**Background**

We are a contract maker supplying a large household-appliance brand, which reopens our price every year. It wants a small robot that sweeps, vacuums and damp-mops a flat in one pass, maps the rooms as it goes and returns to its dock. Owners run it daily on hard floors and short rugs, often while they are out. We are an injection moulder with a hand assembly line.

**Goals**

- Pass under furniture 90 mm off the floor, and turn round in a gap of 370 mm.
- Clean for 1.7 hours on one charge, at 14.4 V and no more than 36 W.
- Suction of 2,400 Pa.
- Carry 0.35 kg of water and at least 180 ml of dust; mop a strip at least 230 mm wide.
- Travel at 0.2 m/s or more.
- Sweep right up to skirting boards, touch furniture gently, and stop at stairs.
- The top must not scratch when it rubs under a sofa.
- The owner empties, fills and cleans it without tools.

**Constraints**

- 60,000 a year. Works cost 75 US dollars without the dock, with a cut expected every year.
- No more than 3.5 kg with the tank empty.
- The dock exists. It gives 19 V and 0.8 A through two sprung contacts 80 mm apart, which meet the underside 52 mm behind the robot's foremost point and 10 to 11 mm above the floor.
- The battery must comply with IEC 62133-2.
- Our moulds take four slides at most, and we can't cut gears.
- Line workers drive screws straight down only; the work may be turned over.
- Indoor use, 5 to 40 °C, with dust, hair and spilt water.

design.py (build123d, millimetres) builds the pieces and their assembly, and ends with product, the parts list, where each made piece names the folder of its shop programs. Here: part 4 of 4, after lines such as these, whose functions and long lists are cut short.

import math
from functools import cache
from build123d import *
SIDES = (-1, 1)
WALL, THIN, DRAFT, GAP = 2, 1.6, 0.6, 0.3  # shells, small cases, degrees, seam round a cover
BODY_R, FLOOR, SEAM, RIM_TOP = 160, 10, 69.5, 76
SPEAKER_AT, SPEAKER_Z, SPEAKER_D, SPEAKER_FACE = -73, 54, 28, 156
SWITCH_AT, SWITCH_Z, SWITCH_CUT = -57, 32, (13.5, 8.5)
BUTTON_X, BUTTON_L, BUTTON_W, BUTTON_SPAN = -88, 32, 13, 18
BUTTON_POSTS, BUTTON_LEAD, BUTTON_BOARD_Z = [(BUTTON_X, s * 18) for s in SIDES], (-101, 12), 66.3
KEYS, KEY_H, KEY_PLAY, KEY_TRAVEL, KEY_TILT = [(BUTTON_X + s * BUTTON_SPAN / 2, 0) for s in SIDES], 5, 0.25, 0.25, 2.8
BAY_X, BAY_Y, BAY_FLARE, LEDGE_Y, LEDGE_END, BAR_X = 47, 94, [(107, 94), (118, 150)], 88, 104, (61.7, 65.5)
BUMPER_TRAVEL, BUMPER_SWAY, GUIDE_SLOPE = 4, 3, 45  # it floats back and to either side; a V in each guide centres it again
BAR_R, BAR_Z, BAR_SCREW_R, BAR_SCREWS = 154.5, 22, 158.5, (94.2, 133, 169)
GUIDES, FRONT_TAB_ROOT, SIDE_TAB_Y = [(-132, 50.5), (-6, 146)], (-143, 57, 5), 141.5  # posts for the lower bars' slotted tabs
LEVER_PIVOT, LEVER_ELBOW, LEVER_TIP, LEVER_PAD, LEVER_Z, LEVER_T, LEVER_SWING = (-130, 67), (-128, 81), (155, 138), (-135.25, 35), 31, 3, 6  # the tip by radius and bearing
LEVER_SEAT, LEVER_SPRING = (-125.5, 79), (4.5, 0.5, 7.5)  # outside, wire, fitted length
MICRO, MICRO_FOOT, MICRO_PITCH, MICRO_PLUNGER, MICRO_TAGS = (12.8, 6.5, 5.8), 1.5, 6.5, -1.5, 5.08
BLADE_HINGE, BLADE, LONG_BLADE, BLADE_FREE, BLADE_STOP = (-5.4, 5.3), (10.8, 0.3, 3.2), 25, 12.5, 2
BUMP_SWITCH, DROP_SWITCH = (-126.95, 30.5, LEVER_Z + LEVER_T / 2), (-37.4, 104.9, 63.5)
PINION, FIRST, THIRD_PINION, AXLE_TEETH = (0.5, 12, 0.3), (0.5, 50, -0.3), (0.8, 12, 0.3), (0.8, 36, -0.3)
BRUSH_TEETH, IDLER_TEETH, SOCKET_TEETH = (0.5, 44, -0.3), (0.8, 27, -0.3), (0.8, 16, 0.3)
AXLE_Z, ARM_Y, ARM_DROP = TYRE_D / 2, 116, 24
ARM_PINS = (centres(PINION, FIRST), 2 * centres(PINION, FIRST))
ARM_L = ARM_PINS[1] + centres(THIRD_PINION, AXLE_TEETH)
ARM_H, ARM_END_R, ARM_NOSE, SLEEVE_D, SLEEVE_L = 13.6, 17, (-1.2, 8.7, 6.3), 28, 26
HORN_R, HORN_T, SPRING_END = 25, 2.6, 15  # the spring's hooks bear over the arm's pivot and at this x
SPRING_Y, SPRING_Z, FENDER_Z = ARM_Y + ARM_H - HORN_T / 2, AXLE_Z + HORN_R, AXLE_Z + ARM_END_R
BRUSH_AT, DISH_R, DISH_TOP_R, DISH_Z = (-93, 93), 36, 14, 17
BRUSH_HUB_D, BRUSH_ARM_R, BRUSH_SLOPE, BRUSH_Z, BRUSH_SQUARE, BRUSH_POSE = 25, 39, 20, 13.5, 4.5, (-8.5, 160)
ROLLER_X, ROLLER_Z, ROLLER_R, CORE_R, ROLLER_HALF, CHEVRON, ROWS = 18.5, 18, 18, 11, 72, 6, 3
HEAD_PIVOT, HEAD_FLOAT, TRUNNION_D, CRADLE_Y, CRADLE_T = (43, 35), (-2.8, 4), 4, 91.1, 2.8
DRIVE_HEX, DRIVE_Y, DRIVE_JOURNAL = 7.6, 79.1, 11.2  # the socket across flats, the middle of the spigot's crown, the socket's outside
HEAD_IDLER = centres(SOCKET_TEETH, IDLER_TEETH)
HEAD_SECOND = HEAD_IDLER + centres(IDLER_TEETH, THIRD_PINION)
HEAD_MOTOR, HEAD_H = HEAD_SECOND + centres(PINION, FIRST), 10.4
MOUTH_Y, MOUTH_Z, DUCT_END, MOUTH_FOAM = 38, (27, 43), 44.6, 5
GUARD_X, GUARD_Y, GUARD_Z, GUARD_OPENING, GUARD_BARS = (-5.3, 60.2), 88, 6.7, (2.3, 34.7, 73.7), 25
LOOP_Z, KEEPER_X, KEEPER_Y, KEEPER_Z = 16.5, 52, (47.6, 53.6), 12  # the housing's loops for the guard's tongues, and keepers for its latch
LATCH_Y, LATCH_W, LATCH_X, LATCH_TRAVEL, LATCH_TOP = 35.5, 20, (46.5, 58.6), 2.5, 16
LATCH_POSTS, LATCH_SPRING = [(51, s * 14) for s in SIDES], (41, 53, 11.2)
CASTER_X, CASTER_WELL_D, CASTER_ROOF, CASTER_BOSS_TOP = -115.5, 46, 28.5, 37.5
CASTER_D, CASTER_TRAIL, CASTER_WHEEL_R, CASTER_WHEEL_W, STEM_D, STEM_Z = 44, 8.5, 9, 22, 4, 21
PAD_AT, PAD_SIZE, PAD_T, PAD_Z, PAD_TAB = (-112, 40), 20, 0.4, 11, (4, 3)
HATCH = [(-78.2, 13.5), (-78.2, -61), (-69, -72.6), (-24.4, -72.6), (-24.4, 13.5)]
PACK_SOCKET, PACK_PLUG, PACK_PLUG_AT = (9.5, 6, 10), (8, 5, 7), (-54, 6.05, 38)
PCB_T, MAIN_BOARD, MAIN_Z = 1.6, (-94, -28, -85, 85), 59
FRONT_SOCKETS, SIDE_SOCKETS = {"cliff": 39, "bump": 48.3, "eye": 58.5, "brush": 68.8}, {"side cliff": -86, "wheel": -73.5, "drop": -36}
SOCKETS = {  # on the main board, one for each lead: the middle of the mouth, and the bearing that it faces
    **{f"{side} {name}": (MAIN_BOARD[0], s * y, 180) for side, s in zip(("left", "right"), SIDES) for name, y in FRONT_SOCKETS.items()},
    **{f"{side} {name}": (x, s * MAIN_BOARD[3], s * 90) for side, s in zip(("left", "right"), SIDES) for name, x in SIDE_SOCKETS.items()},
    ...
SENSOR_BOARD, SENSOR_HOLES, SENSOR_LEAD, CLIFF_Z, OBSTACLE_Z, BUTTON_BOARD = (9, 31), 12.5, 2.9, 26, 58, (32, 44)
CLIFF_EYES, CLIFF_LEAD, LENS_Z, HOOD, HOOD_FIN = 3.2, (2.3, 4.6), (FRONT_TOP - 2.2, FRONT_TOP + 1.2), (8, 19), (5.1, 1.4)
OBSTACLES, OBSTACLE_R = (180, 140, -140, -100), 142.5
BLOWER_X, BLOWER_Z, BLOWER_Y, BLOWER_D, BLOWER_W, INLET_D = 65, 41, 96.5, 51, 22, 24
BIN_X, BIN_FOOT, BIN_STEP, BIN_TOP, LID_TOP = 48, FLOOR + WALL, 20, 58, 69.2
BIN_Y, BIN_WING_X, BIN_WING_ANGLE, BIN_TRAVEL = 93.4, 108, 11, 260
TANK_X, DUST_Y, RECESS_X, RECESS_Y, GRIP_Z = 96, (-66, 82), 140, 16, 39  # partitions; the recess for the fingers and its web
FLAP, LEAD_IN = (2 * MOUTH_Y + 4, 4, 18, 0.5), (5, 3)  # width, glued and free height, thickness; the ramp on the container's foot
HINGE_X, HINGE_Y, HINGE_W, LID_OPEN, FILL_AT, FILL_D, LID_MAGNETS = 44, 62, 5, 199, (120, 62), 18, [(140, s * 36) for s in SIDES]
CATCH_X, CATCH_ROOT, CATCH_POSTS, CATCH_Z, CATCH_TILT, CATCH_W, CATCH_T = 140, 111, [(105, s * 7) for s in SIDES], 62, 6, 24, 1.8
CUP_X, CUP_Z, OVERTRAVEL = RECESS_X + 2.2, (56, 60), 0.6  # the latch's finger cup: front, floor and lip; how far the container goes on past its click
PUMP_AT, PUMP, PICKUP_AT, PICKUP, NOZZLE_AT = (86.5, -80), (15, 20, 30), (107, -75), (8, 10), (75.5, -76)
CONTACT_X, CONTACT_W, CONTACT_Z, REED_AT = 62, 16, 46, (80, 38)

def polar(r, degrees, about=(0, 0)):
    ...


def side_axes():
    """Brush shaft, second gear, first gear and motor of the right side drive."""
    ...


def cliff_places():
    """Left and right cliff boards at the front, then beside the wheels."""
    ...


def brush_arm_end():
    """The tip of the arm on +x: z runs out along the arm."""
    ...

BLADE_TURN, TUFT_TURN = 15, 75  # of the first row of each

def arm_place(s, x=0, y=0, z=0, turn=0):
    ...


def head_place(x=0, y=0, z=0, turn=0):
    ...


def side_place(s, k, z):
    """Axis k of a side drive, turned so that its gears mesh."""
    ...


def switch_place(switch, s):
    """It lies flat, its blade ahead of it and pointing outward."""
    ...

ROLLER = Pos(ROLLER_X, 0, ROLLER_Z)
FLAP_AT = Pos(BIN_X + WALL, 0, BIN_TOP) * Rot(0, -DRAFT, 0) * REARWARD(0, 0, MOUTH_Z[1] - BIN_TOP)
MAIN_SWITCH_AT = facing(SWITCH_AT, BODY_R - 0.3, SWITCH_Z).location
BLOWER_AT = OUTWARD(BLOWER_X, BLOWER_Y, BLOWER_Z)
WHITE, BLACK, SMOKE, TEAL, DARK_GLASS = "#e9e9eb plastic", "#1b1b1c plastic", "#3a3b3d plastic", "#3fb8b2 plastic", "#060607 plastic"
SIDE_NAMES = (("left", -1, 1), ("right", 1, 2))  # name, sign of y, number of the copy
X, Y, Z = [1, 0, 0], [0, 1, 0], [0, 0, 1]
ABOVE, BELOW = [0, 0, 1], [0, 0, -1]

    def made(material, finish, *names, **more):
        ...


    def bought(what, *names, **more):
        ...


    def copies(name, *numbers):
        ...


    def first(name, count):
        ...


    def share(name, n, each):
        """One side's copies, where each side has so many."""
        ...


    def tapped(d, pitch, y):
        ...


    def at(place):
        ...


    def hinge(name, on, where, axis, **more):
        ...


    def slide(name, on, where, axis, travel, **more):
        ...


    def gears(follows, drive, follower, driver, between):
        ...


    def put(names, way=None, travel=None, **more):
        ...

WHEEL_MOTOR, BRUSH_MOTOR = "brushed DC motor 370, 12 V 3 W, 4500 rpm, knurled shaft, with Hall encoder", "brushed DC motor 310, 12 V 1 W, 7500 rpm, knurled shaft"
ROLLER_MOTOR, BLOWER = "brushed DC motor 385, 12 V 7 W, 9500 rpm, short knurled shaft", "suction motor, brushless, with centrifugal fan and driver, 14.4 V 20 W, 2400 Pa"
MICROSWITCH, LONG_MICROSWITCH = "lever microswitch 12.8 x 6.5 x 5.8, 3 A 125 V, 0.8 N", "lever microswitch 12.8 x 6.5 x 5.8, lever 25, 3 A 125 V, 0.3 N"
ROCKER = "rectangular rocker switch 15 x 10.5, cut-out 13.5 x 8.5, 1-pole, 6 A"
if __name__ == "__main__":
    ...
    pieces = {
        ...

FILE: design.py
        **made("acetal (POM)", TEAL, "Guard latch"),
        **made("acetal (POM)", SMOKE, "Container latch"),
        **made("PA6", "#e8dfc2 plastic", "Pinion", "Second gear", "Brush shaft", "Drive socket"),
        **made("PA6", BLACK, "Arm cover", "Caster body", "Caster wheel"),
        **made("TPU", BLACK, "Side brush"),
        **made("TPE", "#2b2b2c rubber", "Tyre"),
        **made("TPE", "#3fb8b2 rubber", "Roller blade"),
        **made("rubber EPDM", "#3fb8b2 rubber", "Strip"),
        **made("rubber CR", "#202020 rubber", "Mouth flap"),
        **made("rubber EPDM", "#c9c9cb rubber", "Guard lip"),
        **made("silicone", "#3fb8b2 rubber", "Fill plug"),
        **made("foam", "#202020 foam", "Mouth gasket", "Inlet gasket", "Lid gasket", "Filter foam"),
        **made("felt", "#d8d8d8 felt", "Felt washer"),
        **made("fabric", "#a9a8ad fabric", "Cloth"),
        **made("mild steel S235", "zinc steel", "Counterweight", "Trim weight"),
        **made("cold-heading steel C10C", "zinc steel", "Caster stem"),
        **made("brass C260", "nickel", "Charging pad", set=True),
        **made("stainless spring steel 301", "steel", "Leaf spring", flexible=True),
        **made("spring steel", "steel", "Wheel spring"),
        **made("stainless steel 304", "steel", "Guard spring", "Lever spring"),
        **made("FR4", "green", "Main board", "Button board", "Cliff board", "Obstacle board"),
        **bought("TAPPING 2.2x6.5", *[f"{name} screw" for name in ("Button", "Obstacle", "Board", "Cliff", "Hatch", "Bar", "Guide", "Leaf", "Lever", "Arm", "Wheel cover", "Head", "Brush lid", "Brush case", "Gearcase", "Gear cover", "Latch", "Catch")]),
        **bought("TAPPING 2x10", "Bump screw", "Drop screw"),  # they fill the switches' holes, and so place them
        **bought("TAPPING 2.6x8", "Hub screw"),
        **bought("TAPPING 2.6x10", "Blower screw"),
        **bought("TAPPING 2.9x9.5", "Shell screw"),
        **bought("TAPPING 2.9x19", "Weight screw"),
        **bought("ISO7045 M3x4", "Wheel motor screw"),
        **bought("ISO7045 M2x4", "Brush motor screw"),
        **bought("ISO7045 M2.5x4", "Roller motor screw"),
        **bought("large or penny washer ISO7093 M3, 9 x 0.8, zinc steel", "Guide washer", "Head washer", material="steel", finish="zinc steel", grams=0.35),
        **bought("ISO7089 M2.5", "Lever washer", "Latch washer"),
        **bought("ISO2338 2x14", "Gear pin"),
        **bought("ISO2338 2x12", "Roller gear pin"),
        **bought("knurled stainless pin 2 x 12", "Hinge pin", material="stainless steel", finish="steel", grams=0.3),
        **bought("knurled stainless pin 2.5 x 30", "Caster axle", material="stainless steel", finish="steel", grams=1.2),
        **bought("DIN6799 3.2", "Caster clip"),
        **bought("BEARING 688", "Axle bearing outer", "Axle bearing inner"),
        **bought("BEARING 684", "Roller bearing outer", "Roller bearing inner"),
        **bought("sintered bronze bush 6 x 8 x 3", "Brush bush", material="bronze", finish="bronze", grams=0.45),
        **bought("MAGNET 6x3", "Lid magnet", "Sensor magnet", "Mop magnet"),
        **bought("toughened glass disc 296 x 3, white on its back, cut to size", "Top glass", material="glass", finish="#e4e4e6 paint", grams=513),
        **bought("lithium-ion battery pack 4 x 18650, 14.4 V 3500 mAh, with protection board and thermistor", "Battery", material="lithium-ion cells", finish="#2456a8 plastic", grams=210),
        **bought("3-pole wire-to-wire connector, 2.5 mm pitch, 5 A", "Battery socket", "Battery plug", material="pa66", finish=WHITE, grams=0.5),
        **bought(WHEEL_MOTOR, "Wheel motor", material="steel", finish="zinc steel", grams=54, threads=tapped(3, 0.5, 8.5)),
        **bought(WHEEL_MOTOR, "Wheel motor shaft", material="steel", finish="steel", grams=0.3),
        **bought(BRUSH_MOTOR, "Brush motor", material="steel", finish="zinc steel", grams=29, threads=tapped(2, 0.4, 8.5)),
        **bought(BRUSH_MOTOR, "Brush motor shaft", material="steel", finish="steel", grams=0.3),
        **bought(ROLLER_MOTOR, "Roller motor", material="steel", finish="zinc steel", grams=75, threads=tapped(2.5, 0.45, 8)),
        **bought(ROLLER_MOTOR, "Roller motor shaft", material="steel", finish="steel", grams=0.4),
        **bought(BLOWER, "Blower", material="PBT-GF30", finish=BLACK, grams=105),
        **bought(BLOWER, "Impeller", material="PBT-GF30", finish="#8d9096 plastic", grams=15),
        **bought("rubber washer 2.9 x 7 x 1", "Blower damper", material="rubber", finish="black rubber", grams=0.05),
        **bought(MICROSWITCH, "Bump switch", material="pbt", finish=BLACK, grams=0.5),
        **bought(LONG_MICROSWITCH, "Drop switch", material="pbt", finish=BLACK, grams=0.5),
        **bought(MICROSWITCH, "Bump blade", material="stainless steel 301", finish="stainless steel", grams=0.1),
        **bought(LONG_MICROSWITCH, "Drop blade", material="stainless steel 301", finish="stainless steel", grams=0.2),
        **bought("tactile switch 6 x 6 x 5, surface mount, 1.6 N", "Key switch", "Key stem", material="pa66", finish=BLACK, grams=0.1),
        **bought(ROCKER, "Main switch", material="pa66", finish=WHITE, grams=1.4),
        **bought(ROCKER, "Rocker", material="pa66", finish=WHITE, grams=0.5),
        **bought("loudspeaker 28 x 5, 8 ohm, 1 W", "Speaker", material="steel", finish="zinc steel", grams=5.5),
        **bought("reed switch 14 x 4 in a case, 0.5 A", "Container sensor", material="ABS", finish=BLACK, grams=0.5),
        **bought("2-pole spring contact block, 1 A", "Pump connector", material="pa66", finish=BLACK, grams=1.5),
        **bought("2-pole contact pad block, 1 A", "Pump contacts", material="pa66", finish=BLACK, grams=1.5),
        **bought("micro diaphragm water pump 5 V 1 W, with check valves, sealed to IPX7", "Pump", material="ABS", finish="#d9d9d9 plastic", grams=16),
        **bought("sintered polyethylene suction filter 8 x 10", "Water filter", material="HDPE", finish=WHITE, grams=0.3),
        **bought("polyester filter mesh, cut to size", "Filter mesh", material="polyester cloth", finish="#d0d0d0 fabric", grams=0.6),
        **bought("pleated HEPA filter 142 x 40 x 10, with foam edge", "HEPA filter", material="filter paper", finish="#f4f4f0 paper", grams=10),
        **bought("self-adhesive soft foam sealing tape 5 x 2.3, cut to length", "Filter seal", material="foam", finish="#202020 foam", grams=0.5),
        **bought("nylon bristle tuft 2.2 x 50", "Tuft", material="nylon", finish=BLACK, grams=0.15, flexible=True),
        **bought("nylon bristle tufts 3 x 10, a row of 19, with their staples", "Bristle row", material="nylon", finish=BLACK, grams=1.5, flexible=True),
        **bought("hook-and-loop tape 20 x 36", "Hook tape", "Loop tape", material="nylon cloth", finish="#d0d0d0 fabric", grams=0.2),
    }

    bodies = {
        "frame": ["Chassis-1"],
        "bumper": ["Bumper-1", "Window-1", "End pane-1", "Strip-1", "Left lower bar-1", "Right lower bar-1", *first("Bar screw", 6)],
        "caster": ["Caster body-1", "Caster stem-1", "Caster clip-1", "Caster axle-1"],
        "caster wheel": ["Caster wheel-1"],
        "head": [
            *[f"{name}-1" for name in ("Roller housing", "Roller gearcase", "Roller gear cover", "Roller motor", "End cap", "Roller bearing outer", "Roller guard", "Guard lip", "Guard spring")],
            *first("Gearcase screw", 2), *first("Gear cover screw", 3), *first("Roller motor screw", 2), *first("Roller gear pin", 2), *first("Latch washer", 2), *first("Latch screw", 2),
        ],
        "roller": ["Roller core-1", "Roller plug-1", "Drive socket-1", "Roller bearing inner-1", *first("Bristle row", ROWS), *first("Roller blade", ROWS)],
        "roller idler": ["Idler-1"],
        "roller gear": ["Second gear-3"],
        "roller rotor": ["Roller motor shaft-1", "Roller pinion-1"],
        "impeller": ["Impeller-1"],
        "guard latch": ["Guard latch-1"],
        "rocker": ["Rocker-1"],
        "clean key": ["Key stem-1"],
        "home key": ["Key stem-2"],
        "container": [
            *[f"{name}-1" for name in ("Container", "Tank cover", "Drip bar", "Fill plug", "Container latch", "Filter frame", "Filter seal", "Filter mesh", "Filter foam", "HEPA filter", "Mouth gasket", "Mouth flap", "Pump", "Water filter", "Pump contacts", "Sensor magnet", "Mop plate", "Cloth")],
            *first("Hinge pin", 2), *first("Catch screw", 2), *first("Lid magnet", 2), *first("Mop magnet", 6), *first("Hook tape", 3), *first("Loop tape", 3),
        ],
        "lid": ["Lid-1", *copies("Lid magnet", 3, 4), "Lid gasket-1"],
    }
    joints = [
        slide("bumper", "frame", (GUIDES[0][0], 0, BAR_Z), X, [0, BUMPER_TRAVEL]),  # struck on one side, it also sways in its guides and frees only that side's switch
        hinge("caster", "frame", (CASTER_X, 0, CASTER_ROOF + 4), Z),
        hinge("caster wheel", "caster", (CASTER_X + CASTER_TRAIL, 0, CASTER_WHEEL_R), Y),
        hinge("head", "frame", (HEAD_PIVOT[0], 0, HEAD_PIVOT[1]), Y, range=list(HEAD_FLOAT), holds_by="load", lifted=True),  # the floor lifts it, its weight lowers it
        hinge("roller", "head", at(ROLLER), Y),
        hinge("roller idler", "head", at(head_place(HEAD_IDLER, 0, 7)), Y),
        hinge("roller gear", "head", at(head_place(HEAD_SECOND, 0, 6)), Y),
        hinge("roller rotor", "head", at(head_place(HEAD_MOTOR)), Y),
        hinge("impeller", "frame", at(BLOWER_AT * Pos(0, 0, BLOWER_W)), Y),
        slide("guard latch", "head", (LATCH_POSTS[0][0], 0, LATCH_TOP), [-1, 0, 0], [0, LATCH_TRAVEL]),
        hinge("rocker", "frame", at(MAIN_SWITCH_AT * Pos(0, 0, 0.75)), list(Plane(MAIN_SWITCH_AT).y_dir), range=[-22, 0], holds_by=["Rocker-1", "Main switch-1"]),
        *[slide(name, "frame", (*key, BUTTON_BOARD_Z + PCB_T + 3), BELOW, [0, KEY_TRAVEL]) for name, key in zip(("clean key", "home key"), KEYS)],
        slide("container", "frame", (TANK_X, 0, BIN_FOOT), X, [-OVERTRAVEL, BIN_TRAVEL], comes_out=True, after={"catch": CATCH_TILT}),
        # the lid folds right back on the container taken in hand; two pairs of magnets hold it shut, and in the bay the shell's ribs do
        hinge("lid", "container", (HINGE_X, 0, BIN_TOP), [0, -1, 0], range=[0, LID_OPEN], after={"catch": CATCH_TILT, "container": BIN_TRAVEL}, holds_by="hand", lifted=True),
    ]
    couples = [
        gears("roller idler", "roller", IDLER_TEETH, SOCKET_TEETH, ["Idler-1", "Drive socket-1"]),
        gears("roller gear", "roller idler", THIRD_PINION, IDLER_TEETH, ["Second gear-3", "Idler-1"]),
        gears("roller rotor", "roller gear", PINION, FIRST, ["Roller pinion-1", "Second gear-3"]),
    ]

    drives = [
        {"joint": "roller", "by": ["Roller motor-1", "Roller motor shaft-1"], "rated": 0.027, "peak": 0.09, "speed": 8100},  # the peak is at its driver's limit of 1.5 A
        {"joint": "impeller", "by": ["Blower-1", "Impeller-1"], "rated": 0.005, "peak": 0.015, "speed": 150000},
    ]
    stops = [
        {"joint": "bumper", "at": 0, "between": ["Right lower bar-1", "Chassis-1"]},
        {"joint": "bumper", "at": BUMPER_TRAVEL, "between": ["Right lower bar-1", "Chassis-1"]},
        *[{"joint": "guard latch", "at": end, "between": ["Guard latch-1", "Roller guard-1"]} for end in (0, LATCH_TRAVEL)],
        *[{"joint": "head", "at": end, "between": ["Roller housing-1", stop]} for end, stop in zip(HEAD_FLOAT, ("Chassis-1", "Head washer-1"))],
        {"joint": "container", "at": -OVERTRAVEL, "between": ["Container-1", "Chassis-1"]},
        {"joint": "lid", "at": LID_OPEN, "between": ["Lid-1", "Mouth gasket-1"]},
    ]
    springs = [
        {"copy": "Guard spring-1", "from": ["head", [LATCH_SPRING[0], 0, LATCH_SPRING[2]]], "to": ["guard latch", [LATCH_SPRING[1], 0, LATCH_SPRING[2]]]},
    ]
    joins = [
        ["Top glass-1", "Upper shell-1", "glue"],  # an elastic bond of acrylic foam tape, in the deck's bed
        ["Main switch-1", "Chassis-1", "snap"], ["Speaker-1", "Chassis-1", "glue"],
        ["Pump connector-1", "Chassis-1", "glue"], ["Container sensor-1", "Chassis-1", "glue"], ["Battery socket-1", "Chassis-1", "glue"], ["Inlet gasket-1", "Blower-1", "glue"],
        *[[name, "Button board-1", "solder"] for name in first("Key switch", 2)],
        *[[name, "Bumper-1", "glue"] for name in ("Window-1", "End pane-1", "Strip-1")],
        ["Caster body-1", "Caster stem-1", "overmould"], ["Caster axle-1", "Caster body-1", "press"], ["Caster clip-1", "Caster stem-1", "snap"],
        ["Roller pinion-1", "Roller motor shaft-1", "press"], ["Roller plug-1", "Roller core-1", "glue"], ["Guard lip-1", "Roller guard-1", "glue"],
        ["Roller bearing inner-1", "Roller plug-1", "press"], ["Roller bearing outer-1", "End cap-1", "press"],
        *[[name, "Roller gearcase-1", "press"] for name in first("Roller gear pin", 2)],
        *[[name, "Roller core-1", "press"] for name in first("Bristle row", ROWS)],  # each tuft is driven in with a wire staple
        *[[name, "Roller core-1", "overmould"] for name in first("Roller blade", ROWS)],
        ["Tank cover-1", "Container-1", "weld"], ["Drip bar-1", "Container-1", "weld"], ["Fill plug-1", "Tank cover-1", "press"], ["Water filter-1", "Tank cover-1", "press"], ["Lid gasket-1", "Lid-1", "glue"],
        *[[f"Lid magnet-{n + k}", name, "glue"] for k, name in ((0, "Tank cover-1"), (2, "Lid-1")) for n in (1, 2)],
        *[[name, "Container-1", "glue"] for name in ("Mouth gasket-1", "Mouth flap-1", "Pump-1", "Pump contacts-1", "Sensor magnet-1", *first("Mop magnet", 3))],
        *[[name, "Container-1", "press"] for name in first("Hinge pin", 2)],
        *[[f"Mop magnet-{n + 3}", f"Mop magnet-{n}", "magnet"] for n in (1, 2, 3)],
        ["HEPA filter-1", "Filter frame-1", "press"], ["Filter seal-1", "Filter frame-1", "glue"], ["Filter seal-1", "Container-1", "press"],
        *[[name, "Mop plate-1", "glue"] for name in first("Hook tape", 3) + copies("Mop magnet", 4, 5, 6)],
        *[[name, "Cloth-1", "sew"] for name in first("Loop tape", 3)],
    ]
    keys_z, arm_root = BUTTON_BOARD_Z + PCB_T + 3.15, side_place(-1, 0, 0) * Pos(BRUSH_HUB_D / 2 + 1, 0, BRUSH_Z - 1.3)
    limbs = [
        {"name": "keys", "of": "Button-1", "box": [[BUTTON_X - BUTTON_L, -BUTTON_W * 0.75, BUTTON_BOARD_Z], [BUTTON_X + BUTTON_L, BUTTON_W * 0.75, RIM_TOP + 3]], "at": [BUTTON_X, 0, keys_z], "axis": Y, "range": [-KEY_TILT, KEY_TILT]},
        {"name": "catch", "of": "Container latch-1", "box": [[CATCH_ROOT, -CATCH_W, GRIP_Z], [BODY_R + 1, CATCH_W, RIM_TOP]], "at": [CATCH_ROOT, 0, CATCH_Z + CATCH_T / 2], "axis": Y, "range": [0, CATCH_TILT]},
        {"name": "flap", "of": "Mouth flap-1", "box": [[-FLAP[0], -FLAP[2] - 1, -1], [FLAP[0], 0, 2]], "at": at(FLAP_AT * Pos(0, 0, FLAP[3] / 2)), "axis": [0, -1, 0], "range": [0, 60]},
        {"name": "brush arm", "of": "Side brush-1", "with": ["Tuft-1"], "box": [[BRUSH_HUB_D / 2 + 1, -4, 0], [BRUSH_ARM_R + 3, 4, DISH_Z]], "at": at(arm_root), "axis": list(Plane(arm_root).y_dir), "range": [0, 25], "lifted": True},
    ]
    followers = [
        {"joint": "brush arm", "between": ["Tuft-1", "Tyre-1"], "toward": -1},
        *[{"joint": name, "between": [stem, "keys"], "toward": -1} for name, stem in zip(("clean key", "home key"), first("Key stem", 2))],
    ]
    side_steps = {}
    for side, s, n in SIDE_NAMES:
        arm, wheel, brush, out = f"{side} arm", f"{side} wheel", f"{side} brush", [0, s, 0]
        gear_arm, cover, case, lid = (f"{side.title()} {name}-1" for name in ("gear arm", "wheel cover", "brush case", "brush lid"))
        one = lambda name: f"{name}-{n}"
        arm_pins, brush_pins, brush_gears, tufts = share("Gear pin", n, 2), share("Gear pin", n + 2, 2), share("Brush gear", n, 2), share("Tuft", n, 3)
        bodies |= {
            arm: [gear_arm, one("Arm cover"), one("Wheel motor"), one("Axle bearing outer"), *arm_pins, *share("Arm screw", n, 4), *share("Wheel motor screw", n, 2)],
            wheel: [one(name) for name in ("Axle gear", "Axle bearing inner", "Wheel hub", "Tyre", "Hub screw")],
            f"{wheel} second gear": [one("Second gear")],
            f"{wheel} first gear": [one("First gear")],
            f"{wheel} rotor": [one("Wheel motor shaft"), one("Pinion")],
            brush: [one("Brush shaft"), one("Side brush"), one("Felt washer"), *tufts],
            f"{brush} second gear": brush_gears[:1],
            f"{brush} first gear": brush_gears[1:],
            f"{brush} rotor": [one("Brush motor shaft"), f"Pinion-{n + 2}"],
            f"{side} lever": [one("Collision lever")],
            f"{side} bump blade": [one("Bump blade")],
            f"{side} drop blade": [one("Drop blade")],
        }
        joints += [
            hinge(arm, "frame", at(arm_place(s, 0, 0, -SLEEVE_L / 2)), Y, range=[0, ARM_DROP], lifted=True),
            hinge(wheel, arm, at(arm_place(s, ARM_L)), Y),
            hinge(f"{wheel} second gear", arm, at(arm_place(s, ARM_PINS[1], 0, 9)), Y),
            hinge(f"{wheel} first gear", arm, at(arm_place(s, ARM_PINS[0], 0, 5)), Y),
            hinge(f"{wheel} rotor", arm, at(arm_place(s)), Y),
            *[hinge(brush + part, "frame", at(side_place(s, k, 25)), Z) for k, part in enumerate(("", " second gear", " first gear", " rotor"))],
            hinge(f"{side} lever", "frame", (LEVER_PIVOT[0], s * LEVER_PIVOT[1], LEVER_Z + LEVER_T / 2), [0, 0, -s], range=[0, LEVER_SWING]),
            hinge(f"{side} bump blade", "frame", at(switch_place(BUMP_SWITCH, s) * Pos(*BLADE_HINGE)), [0, 0, -s], range=[BLADE_STOP - BLADE_FREE, 0]),
            hinge(f"{side} drop blade", "frame", at(switch_place(DROP_SWITCH, s) * Pos(*BLADE_HINGE)), [0, 0, -s], range=[0, BLADE_FREE - BLADE_STOP]),
        ]
        couples += [
            gears(f"{wheel} second gear", wheel, THIRD_PINION, AXLE_TEETH, [one("Second gear"), one("Axle gear")]),
            gears(f"{wheel} first gear", f"{wheel} second gear", PINION, FIRST, [one("First gear"), one("Second gear")]),
            gears(f"{wheel} rotor", f"{wheel} first gear", PINION, FIRST, [one("Pinion"), one("First gear")]),
            gears(f"{brush} second gear", brush, PINION, BRUSH_TEETH, [brush_gears[0], one("Brush shaft")]),
            gears(f"{brush} first gear", f"{brush} second gear", PINION, BRUSH_TEETH, brush_gears[::-1]),
            gears(f"{brush} rotor", f"{brush} first gear", PINION, BRUSH_TEETH, [f"Pinion-{n + 2}", brush_gears[1]]),
        ]
        drives += [
            {"joint": wheel, "by": [one("Wheel motor"), one("Wheel motor shaft")], "rated": 0.1, "peak": 0.5, "speed": 450},
            {"joint": brush, "by": [one("Brush motor"), one("Brush motor shaft")], "rated": 0.03, "peak": 0.15, "speed": 780},
        ]
        stops += [{"joint": arm, "at": 0, "between": [gear_arm, "Chassis-1"]}, {"joint": arm, "at": ARM_DROP, "between": [gear_arm, cover]}]
        springs.append({"copy": one("Wheel spring"), "from": [arm, [-ARM_L, s * SPRING_Y, SPRING_Z]], "to": ["frame", [SPRING_END, s * SPRING_Y, SPRING_Z]]})
        springs.append({"copy": one("Lever spring"), "from": [f"{side} lever", [LEVER_SEAT[0], s * LEVER_SEAT[1], LEVER_Z + LEVER_T / 2]], "to": ["frame", [LEVER_SEAT[0] + LEVER_SPRING[2], s * LEVER_SEAT[1], LEVER_Z + LEVER_T / 2]]})
        followers += [
            {"joint": f"{side} lever", "between": [one("Collision lever"), "Bumper-1"], "toward": -1},
            {"joint": f"{side} bump blade", "between": [one("Bump blade"), one("Collision lever")], "toward": -1},
            {"joint": f"{side} drop blade", "between": [one("Drop blade"), gear_arm], "toward": -1},
        ]
        joins += [  # pins, bearings and bushes are also shut in at both ends
            *[[name, gear_arm, "press"] for name in (*arm_pins, one("Axle bearing outer"))],
            *[[name, case, "press"] for name in (*brush_pins, one("Brush bush"))],
            [one("Pinion"), one("Wheel motor shaft"), "press"], [f"Pinion-{n + 2}", one("Brush motor shaft"), "press"],
            [one("Tyre"), one("Wheel hub"), "overmould"], [one("Side brush"), one("Brush shaft"), "snap"], [one("Felt washer"), one("Side brush"), "press"],
            *[[name, one("Side brush"), "press"] for name in tufts],  # each is driven in with a wire staple
            *[[one(name), "Chassis-1", "glue"] for name in ("Front lens", "Side lens")],
            [one("Charging pad"), "Chassis-1", "stake"],  # its two tabs are folded over
        ]
        inward, tuft_ways = [0, -s, 0], [list(Plane(side_place(s, 0, 0) * Rot(0, 0, 120 * k) * brush_arm_end().location).z_dir) for k in range(3)]
        side_steps[side] = [
            {"group": f"{wheel} module", "steps": [
                put(gear_arm), put(arm_pins, out, 15), put([one("Axle bearing outer"), one("Axle bearing inner")], out, 20),
                put([one("Wheel motor"), one("Wheel motor shaft")], inward, 40), put(share("Wheel motor screw", n, 2), out, 20), put(one("Pinion"), out, 15), put(one("First gear"), out, 15), put(one("Second gear"), out, 15), put(one("Axle gear"), out, 30),
                put(one("Arm cover"), out, 10), put(share("Arm screw", n, 4), out, 10),
                {"group": wheel, "steps": [put(one("Wheel hub")), put(one("Tyre"), out, 20)]}, put(f"@{wheel}", inward, 20), put(one("Hub screw"), inward, 15),
            ]},
            put(f"@{wheel} module", BELOW, 70), put(cover, BELOW, 25), put(share("Wheel cover screw", n, 3), BELOW, 15),
            put(one("Wheel spring"), ABOVE, 15),
            put([one("Drop switch"), one("Drop blade")], ABOVE, 20), put(share("Drop screw", n, 2), ABOVE, 20),
            {"group": f"{brush} drive", "steps": [
                put(case), put([*brush_pins, one("Brush bush")], ABOVE, 15), put(one("Brush shaft"), ABOVE, 25), put(brush_gears[0], ABOVE, 15), put(brush_gears[1], ABOVE, 15),
                {"group": f"{brush} motor", "steps": [put(lid), put([one("Brush motor"), one("Brush motor shaft")], ABOVE, 10), put(share("Brush motor screw", n, 2), BELOW, 10), put(f"Pinion-{n + 2}", BELOW, 10)]},
                put(f"@{brush} motor", ABOVE, 15), put(share("Brush lid screw", n, 2), ABOVE, 10),
            ]},
            put(f"@{brush} drive", BELOW, 50), put(share("Brush case screw", n, 3), BELOW, 15),
        ]
        side_steps[brush] = [
            {"group": brush, "steps": [put(one("Side brush")), put(one("Felt washer"), ABOVE, 5), *[put(name, way, 10) for name, way in zip(tufts, tuft_ways)]]}, put(f"@{brush}", BELOW, 12),
        ]

    LEFT, RIGHT, FRONT = [0, -1, 0], Y, [-1, 0, 0]
    order = [
        put("Chassis-1"), put(first("Charging pad", 2), BELOW, 10), put(first("Front lens", 2) + first("Side lens", 2), ABOVE, 10),
        put(["Main switch-1", "Rocker-1"], list(Plane(MAIN_SWITCH_AT).z_dir), 20), put("Speaker-1", ABOVE, 35), put("Pump connector-1", ABOVE, 25), put("Container sensor-1", ABOVE, 35), put(["Battery socket-1", "Battery plug-1"], BELOW, 45),
        {"group": "caster", "steps": [put("Caster stem-1"), put("Caster body-1", BELOW, 10), put("Caster wheel-1", BELOW, 20), put("Caster axle-1", RIGHT, 35)]},
        put("@caster", BELOW, 35), put("Caster clip-1", FRONT, 8),
        *side_steps["left"], *side_steps["right"],
        put("Left lower bar-1", ABOVE, 50), put("Right lower bar-1", ABOVE, 50), put(first("Guide washer", 4), ABOVE, 4), put(first("Guide screw", 4), ABOVE, 10),
        put(first("Cliff hood", 4), ABOVE, 40), put(first("Cliff board", 4), ABOVE, 40), put(first("Cliff screw", 8), ABOVE, 10),
        {"group": "roller head", "steps": [
            put("Roller housing-1"),
            put("Roller gearcase-1", RIGHT, 10), put(first("Gearcase screw", 2), RIGHT, 15),
            put(["Roller motor-1", "Roller motor shaft-1"], LEFT, 12), put(first("Roller motor screw", 2), RIGHT, 15), put("Roller pinion-1", RIGHT, 12),
            put(first("Roller gear pin", 2), RIGHT, 15), put("Second gear-3", RIGHT, 15), put("Drive socket-1", RIGHT, 15), put("Idler-1", RIGHT, 12),
            put("Roller gear cover-1", RIGHT, 8), put(first("Gear cover screw", 3), RIGHT, 10),
        ]},
        put("@roller head", ABOVE, 70), put(first("Head washer", 4), ABOVE, 15), put(first("Head screw", 4), ABOVE, 15),
        {"group": "roller", "steps": [
            put("Roller core-1"),
            *[put(f"{name}-{k + 1}", [math.sin(a := math.radians(turn + 360 * k / ROWS)), 0, math.cos(a)], 10) for name, turn in (("Roller blade", BLADE_TURN), ("Bristle row", TUFT_TURN)) for k in range(ROWS)],
            put("Roller plug-1", LEFT, 12),
            {"group": "end cap", "steps": [put("End cap-1"), put(["Roller bearing outer-1", "Roller bearing inner-1"], RIGHT, 8)]}, put("@end cap", LEFT, 10),
        ]},
        put("@roller", path=[[0, -6.6, 0], [0, 0, -40]], turn={"at": [ROLLER_X, DRIVE_Y, ROLLER_Z], "axis": X, "angle": 8.6}),
        {"group": "guard", "steps": [put("Roller guard-1"), put("Guard lip-1", X, 5)]},
        put("@guard", path=[[1.6, 0, 0], [0, 0, -20]], turn={"at": [GUARD_X[0], 0, LOOP_Z], "axis": Y, "angle": 6}),
        put("Guard spring-1", path=[[8, 0, 0], [0, 0, 60]]), put("Guard latch-1", path=[[-LATCH_TRAVEL, 0, 0], [0, 0, 9], [5, 0, 0], [0, 0, 55]]), put(first("Latch washer", 2), ABOVE, 10), put(first("Latch screw", 2), ABOVE, 10),
        put(first("Blower damper", 2), ABOVE, 40),
        {"group": "blower", "steps": [put(["Blower-1", "Impeller-1"]), put("Inlet gasket-1", LEFT, 8)]}, put("@blower", ABOVE, 60), put(first("Blower screw", 2), ABOVE, 15),
        put("Leaf spring-1", ABOVE, 15), put("Leaf screw-1", ABOVE, 12),
        *[put([f"Bump switch-{n}", f"Bump blade-{n}"], ABOVE, 15) for n in (1, 2)], put(first("Bump screw", 4), ABOVE, 15),
        put(first("Collision lever", 2), ABOVE, 10), put(first("Lever washer", 2), ABOVE, 10), put(first("Lever screw", 2), ABOVE, 10), put(first("Lever spring", 2), ABOVE, 10),
        {"group": "bumper", "steps": [put("Bumper-1"), put("Window-1", FRONT, 160), put("End pane-1", LEFT, 10), put("Strip-1", FRONT, 150)]},
        put("@bumper", FRONT, 170), put(first("Bar screw", 6), BELOW, 15),
        put(["Counterweight-1", "Trim weight-1"], ABOVE, 50), put(first("Weight screw", 4), ABOVE, 25),
        put("Main board-1", ABOVE, 20), put(first("Board screw", 4), ABOVE, 10),
        put("Battery-1", BELOW, 45), put("Battery hatch-1", path=[[-5, 0, 0], [0, 0, -20]], turn={"at": [HATCH[-1][0], 0, FLOOR + WALL], "axis": Y, "angle": -12}), put(first("Hatch screw", 2), BELOW, 12),
        {"group": "container", "steps": [
            put("Container-1"), put(["Pump-1", "Water filter-1", "Pump contacts-1"], ABOVE, 50), put("Sensor magnet-1", path=[[0, 4, 0], [0, 0, 30]]), put("Mouth gasket-1", FRONT, 5), put("Mouth flap-1", path=[[8, 0, 0], [0, 0, 40]]),
            put("Drip bar-1", BELOW, 10), put(first("Mop magnet", 3), BELOW, 10), put("Tank cover-1", ABOVE, 40), put(["Fill plug-1", *first("Lid magnet", 2)], ABOVE, 15),
            put("Container latch-1", ABOVE, 10), put(first("Catch screw", 2), ABOVE, 12),
            {"group": "filter", "steps": [put("Filter frame-1"), put("Filter seal-1", BELOW, 12), *[put(name, ABOVE, 20) for name in ("Filter mesh-1", "Filter foam-1", "HEPA filter-1")]]}, put("@filter", ABOVE, 40),
            {"group": "lid", "steps": [put("Lid-1"), put([*copies("Lid magnet", 3, 4), "Lid gasket-1"], BELOW, 6)]}, put("@lid", ABOVE, 20), put("Hinge pin-1", LEFT, 14), put("Hinge pin-2", RIGHT, 14),
        ]},
        put("@container", X, BIN_TRAVEL),
        {"group": "top", "steps": [
            put("Upper shell-1"), put("Button-1", BELOW, 12),
            {"group": "keyboard", "steps": [put("Button board-1"), *[put([f"Key switch-{n}", f"Key stem-{n}"], ABOVE, 5) for n in (1, 2)]]}, put("@keyboard", BELOW, 12), put(first("Button screw", 2), BELOW, 10),
            put(first("Obstacle board", 4), BELOW, 10), put(first("Obstacle screw", 8), BELOW, 10), put("Top glass-1", ABOVE, 5),
        ]},
        put("@top", ABOVE, 25), put(first("Shell screw", 8), BELOW, 60),
        *side_steps["left brush"], *side_steps["right brush"],
        {"group": "mop", "steps": [put("Mop plate-1"), put(copies("Mop magnet", 4, 5, 6), ABOVE, 5), put(first("Hook tape", 3), BELOW, 5), {"group": "cloth", "steps": [put("Cloth-1"), put(first("Loop tape", 3), ABOVE, 5)]}, put("@cloth", BELOW, 5)]},
        put("@mop", BELOW, 15),
    ]

    def lead(d, finishes, *corners, body="frame", starts_on=None, ends_on=None):
        """Cores side by side, one for each finish, along straight runs whose corners are rounded."""
        points, reach = [Vector(corner) for corner in corners], (len(finishes) - 1) / 2
        ways = [(b - a).normalized() for a, b in zip(points, points[1:])]
        aside = ways[0].cross(Vector(Z if abs(ways[0].Z) < 0.9 else X)).normalized() * d
        stations = [(starts_on or body, points[0], ways[0], aside)]
        for corner, before, after in zip(points[1:], ways, ways[1:]):
            back = (3.3 + reach) * d * math.tan(math.radians(before.get_angle(after)) / 2)
            stations.append((body, corner - before * back, before, aside))
            aside = aside.rotate(Axis((0, 0, 0), before.cross(after)), before.get_angle(after))
            stations.append((body, corner + after * back, after, aside))
        stations.append((ends_on or body, points[-1], ways[-1], aside))
        return [{"d": d, "finish": finish, "through": [[on, list(point + step * (k - reach)), list(way)] for on, point, way, step in stations]} for k, finish in enumerate(finishes)]

    def plug(socket, aside, out):
        """The start of a lead: in its socket's mouth, so far aside along x or y, and straight out from there."""
        x, y, way = SOCKETS[socket]
        mouth = (x + aside, y) if way % 180 else (x, y + aside)
        return (*mouth, PLUG_Z), (*polar(out, way, mouth), PLUG_Z)

    # Rails: PACK, 14.4 V from the battery through a 4 A fuse; VM, the same behind the main switch, 2.5 A at work, 3.6 A with the roller at its limit; DOCK, 19 V and 0.8 A from the charging pads;
    # +5V, 1 A, stepped down from VM or DOCK through a diode each, so that the dock starts a flat robot; +3V3, 0.4 A, regulated from +5V.
    # Charger: a MAX1873 holds 0.6 A and 16.8 V into PACK by itself; the controller reads its current and the thermistor, and can only turn it off.
    # Each brushed motor has a DRV8870 on VM and a plug of its own. Wheels: limited to 0.65 A, with their encoders. Roller: 1.5 A, by a 3 A plug. Side brushes: 0.33 A.
    # The controller reads the current of roller and side brushes, and stops one that stalls. Blower: VM, speed and tacho, by its own plug.
    # Pump: a low-side switch on +5V, by the container plug, with the reed switch. Speaker: PAM8302A on +5V. The main switch cuts VM and so all drives.
    # Keys, charging pads, and each cliff board, obstacle board, bump switch and drop switch have their own plug; all four beam receivers are read.
    # EH: blower 4, roller 2. XH: battery 3, main switch 2.
    # The five leads of the upper shell are 140 mm long or more, so that it stands beside the open robot while they are plugged.
    RED, DARK, CLEAR_TUBE, PLUG_Z = ["red plastic"], ["black plastic"], ["clear"], MAIN_Z + PCB_T + 2.4
    TWIN, SIGNALS = RED + DARK, RED + ["white plastic"] + DARK
    SENSOR_TOP, (bump_x, bump_y, bump_z), (drop_x, drop_y, drop_z) = OBSTACLE_Z + PCB_T, BUMP_SWITCH, DROP_SWITCH
    front_eye, right_eye, left_eye, wall_eye = (polar(OBSTACLE_R - SENSOR_LEAD, a) for a in OBSTACLES)
    cliff_leads = [at(place * Pos(CLIFF_LEAD[0], -CLIFF_LEAD[1], CLIFF_Z + PCB_T)) for place in cliff_places()]
    terminals = [at(head_place(HEAD_MOTOR + s * 27.7 / 3, 0, -40.8)) for s in SIDES]
    (pack_x, pack_y, pack_z), (pump_x, pump_y) = PACK_PLUG_AT, PUMP_AT
    leads = [
        lead(1.5, SIGNALS[::-1], *plug("battery", 0, 16), (-12, pack_y - 0.5, 55.9), (pack_x, pack_y - 0.5, 55.9), (pack_x, pack_y - 0.5, pack_z + PACK_SOCKET[2])),  # red on pin 1, the pack's plus
        lead(1.5, SIGNALS, (pack_x, pack_y, pack_z - PACK_PLUG[2]), (pack_x, pack_y, 16), (pack_x + 14, pack_y, 16), (pack_x + 14, 2.5, 42)),  # long enough to unplug with the pack out
        lead(1.6, RED, *plug("switch", 1, 50), (42, -80, 66), (42.5, -104, 66), (*polar(133, SWITCH_AT), SWITCH_Z + 5), at(MAIN_SWITCH_AT * Pos(5, 0, -16.5))),
        lead(1.6, RED, *plug("switch", -1, 48), (42, -82, 63), (42.5, -108, 63), (*polar(133, SWITCH_AT), SWITCH_Z), at(MAIN_SWITCH_AT * Pos(0, 0, -16.5))),
        lead(1, TWIN, *plug("speaker", 0, 44), (41.5, -85, 60), (*polar(138, SPEAKER_AT), SPEAKER_Z), (*polar(SPEAKER_FACE - 5, SPEAKER_AT), SPEAKER_Z)),
        lead(1, TWIN, *plug("container", 2, 42), (42.5, -88, 57), (44, -106, 55), (CONTACT_X, -106, 52), (CONTACT_X, -BAY_Y - 4.5, 52)),
        lead(0.9, TWIN, *plug("container", -2, 38), (42.5, -90, 54), (43.5, -100, 50), (52, -BAY_Y - 3.8, REED_AT[1]), (REED_AT[0] - 7, -BAY_Y - 3.8, REED_AT[1])),
        lead(1.3, RED, *plug("roller", 1.2, 20), (-6, 29, 63), (terminals[1][0], 27, terminals[1][2] + 4), terminals[1], ends_on="head"),  # both bowed, for the head's float
        lead(1.3, DARK, *plug("roller", -1.2, 28), (2, 20, 50), (terminals[0][0], 24, terminals[0][2]), terminals[0], ends_on="head"),
        lead(1.2, SIGNALS, *plug("blower", 0, 7), (-46, 92.3, 68), (43, 92.3, 68), (43.5, 121, 58), (BLOWER_X - 12.1, 124, BLOWER_Z + 7)),
        lead(0.9, SIGNALS, *plug("button", 0, 26), (-120, -34, 60.5), (-109, -34, 60.5), (*BUTTON_LEAD, 60.5), (*BUTTON_LEAD, BUTTON_BOARD_Z)),
        lead(0.9, SIGNALS, *plug("front eye", 0, 20), (-114, 38, 65.5), (-126, 38, 65.5), (-126, 0, 65.5), (*front_eye, 65.5), (*front_eye, SENSOR_TOP)),
        lead(0.9, SIGNALS, *plug("wall eye", 0, 7), (-70, -104, 68), (-70, -124, 68), (-50, -133, 68), (8, -133, 68), (8, -122.5, 68), (wall_eye[0], -125, 65.5), (*wall_eye, 65.5), (*wall_eye, SENSOR_TOP)),
        lead(1, TWIN, (CONTACT_X, 4.65 - BIN_Y, 52), (CONTACT_X, pump_y - 2, 51), (pump_x - PUMP[0] / 2, pump_y - 2, 40), body="container"),
        # silicone tubes: from the tank's dip pipe to the pump, and from there to the drip bar
        lead(3, CLEAR_TUBE, (*PICKUP_AT, BIN_TOP - WALL - 1), (*PICKUP_AT, 65.8), (pump_x, pump_y + 5, 65.8), (pump_x, pump_y + 5, 48), body="container"),
        lead(3, CLEAR_TUBE, (pump_x, pump_y - 5, 48), (pump_x, pump_y - 5, 63), (65, NOZZLE_AT[1], 63), (65, NOZZLE_AT[1], 42), (*NOZZLE_AT, 29), (*NOZZLE_AT, BIN_FOOT + WALL + 4), body="container"),
    ]
    for side, s, n in SIDE_NAMES:
        (motor_x, motor_y), tail, eye = side_axes()[3], -ARM_L - 7.7, (left_eye, right_eye)[s > 0]
        cliff, side_cliff, wheel_x = cliff_leads[n - 1], cliff_leads[n + 1], SIDE_SOCKETS["wheel"]
        leads += [
            lead(1.1, SIGNALS, (tail, s * 79.8, AXLE_Z + 6), (tail, s * 81, 54.5), (tail, s * 104, 54.5), (wheel_x, s * 104, 60), (wheel_x, s * 95, PLUG_Z), plug(f"{side} wheel", 0, 0)[0], starts_on=f"{side} arm"),
            lead(0.9, SIGNALS, *plug(f"{side} side cliff", 0, 18), (-66, s * 112, 60), (-65, s * 135, 60), (-54, s * 141.5, 40), (*side_cliff[:2], 36), side_cliff),
            lead(0.9, SIGNALS, *plug(f"{side} eye", 0, 13), (-107, s * 28, 68.5), (-130, s * 28, 68.5), (-130, s * 62, 68), (-112, s * 78, 67), (*eye, 65.5), (*eye, SENSOR_TOP)),
            lead(0.9, SIGNALS, *plug(f"{side} cliff", 0, 8), (-128, s * 39, 58), (*cliff[:2], 55), cliff),
            lead(1.3, (DARK, RED)[s > 0], *plug("dock", 2 * s, 5.5), (-97, s * 12, 56.5), (-99.5, s * 59, 56.5), (-101, s * 58, 32), (PAD_AT[0] - 0.5, s * 49, 23), (PAD_AT[0] - 0.5, s * 48.5, PAD_Z + WALL + PAD_T)),
        ]
        for k, finish in enumerate((RED, DARK)):  # to the two tags of brush motor, drop switch and bump switch
            side_of, tag = 2 * k - 1, MICRO_TAGS * k
            leads += [
                lead(1.2, finish, *plug(f"{side} brush", -s * side_of, 6 - side_of), (-100 + side_of, s * 87.5, 57 - side_of), (motor_x + 8.1 * side_of, s * (motor_y - 1.2), 54.2)),
                lead(0.9, finish, *plug(f"{side} drop", -side_of, 4), (drop_x + 4.5, s * (drop_y - tag - 4.5), drop_z + 3.5 - 1.5 * k), (drop_x + 4.5, s * (drop_y - tag), drop_z + 0.6)),
                lead(0.9, finish, *plug(f"{side} bump", s * side_of, 8), (-114.5, s * (54.5 + 1.2 * k), 60), (-114.5, s * (54.5 + 1.2 * k), 37 - 2 * k), (-114, s * (bump_y - tag), bump_z), (bump_x + 5, s * (bump_y - tag), bump_z)),
            ]

    SWEEP = lambda turns: {"left brush": -360 * turns, "right brush": 360 * turns, "roller": -1080 * turns, "impeller": 1440 * turns}
    product = {
        "name": "WAP Robot W1000 robot vacuum and mop",
        "yearly": 60000,
        "pieces": pieces,
        "bodies": bodies,
        "joins": joins,
        "joints": joints,
        "stops": stops,
        "couples": couples,
        "followers": followers,
        "springs": springs,
        "limbs": limbs,
        "bends": [["Leaf spring-1", "Bumper-1"], ["Mouth gasket-1", "Roller housing-1"]],
        "drives": drives,
        "rolls": {"along": FRONT, "wheels": [["left wheel", "Tyre-1"], ["right wheel", "Tyre-2"], ["caster wheel", "Caster wheel-1"]]},
        "tools": [{"on": "Container-1", "at": [125, 0, 35], "payload_kg": 0.35}],
        "cables": [core for cores in leads for core in cores],
        "order": order,
        "show": [
            {"move": {"keys": -KEY_TILT}, "seconds": 0.2},
            {"move": {**SWEEP(1), "keys": 0, "flap": 60}, "seconds": 0.6, "steady": True},
            {"move": {**SWEEP(3), "roll": 160, "head": HEAD_FLOAT[1]}, "seconds": 1.2, "steady": True},
            {"move": {**SWEEP(5), "roll": 320, "head": 0}, "seconds": 1.2, "steady": True},
            {"move": {**SWEEP(5.5), "bumper": BUMPER_TRAVEL}, "seconds": 0.3},
            {"move": {**SWEEP(6), "bumper": 0}, "seconds": 0.3},
            {"move": {**SWEEP(10), "roll": 0}, "seconds": 2.4, "steady": True},
        ],
        "spec": {
            "size": [None, 326, 77], "grams": 3000, "volts": 14.4, "watts": 36, "run_hours": 1.7,
            "flows": [{"of": "air", "bar": 0.024, "in": [DUCT_END - 3, 0, sum(MOUTH_Z) / 2], "out": [BLOWER_X, BLOWER_Y + BLOWER_W + 12, BLOWER_Z + 20], "open": {"flap": 60}, "bore": 5}],
        },
    }
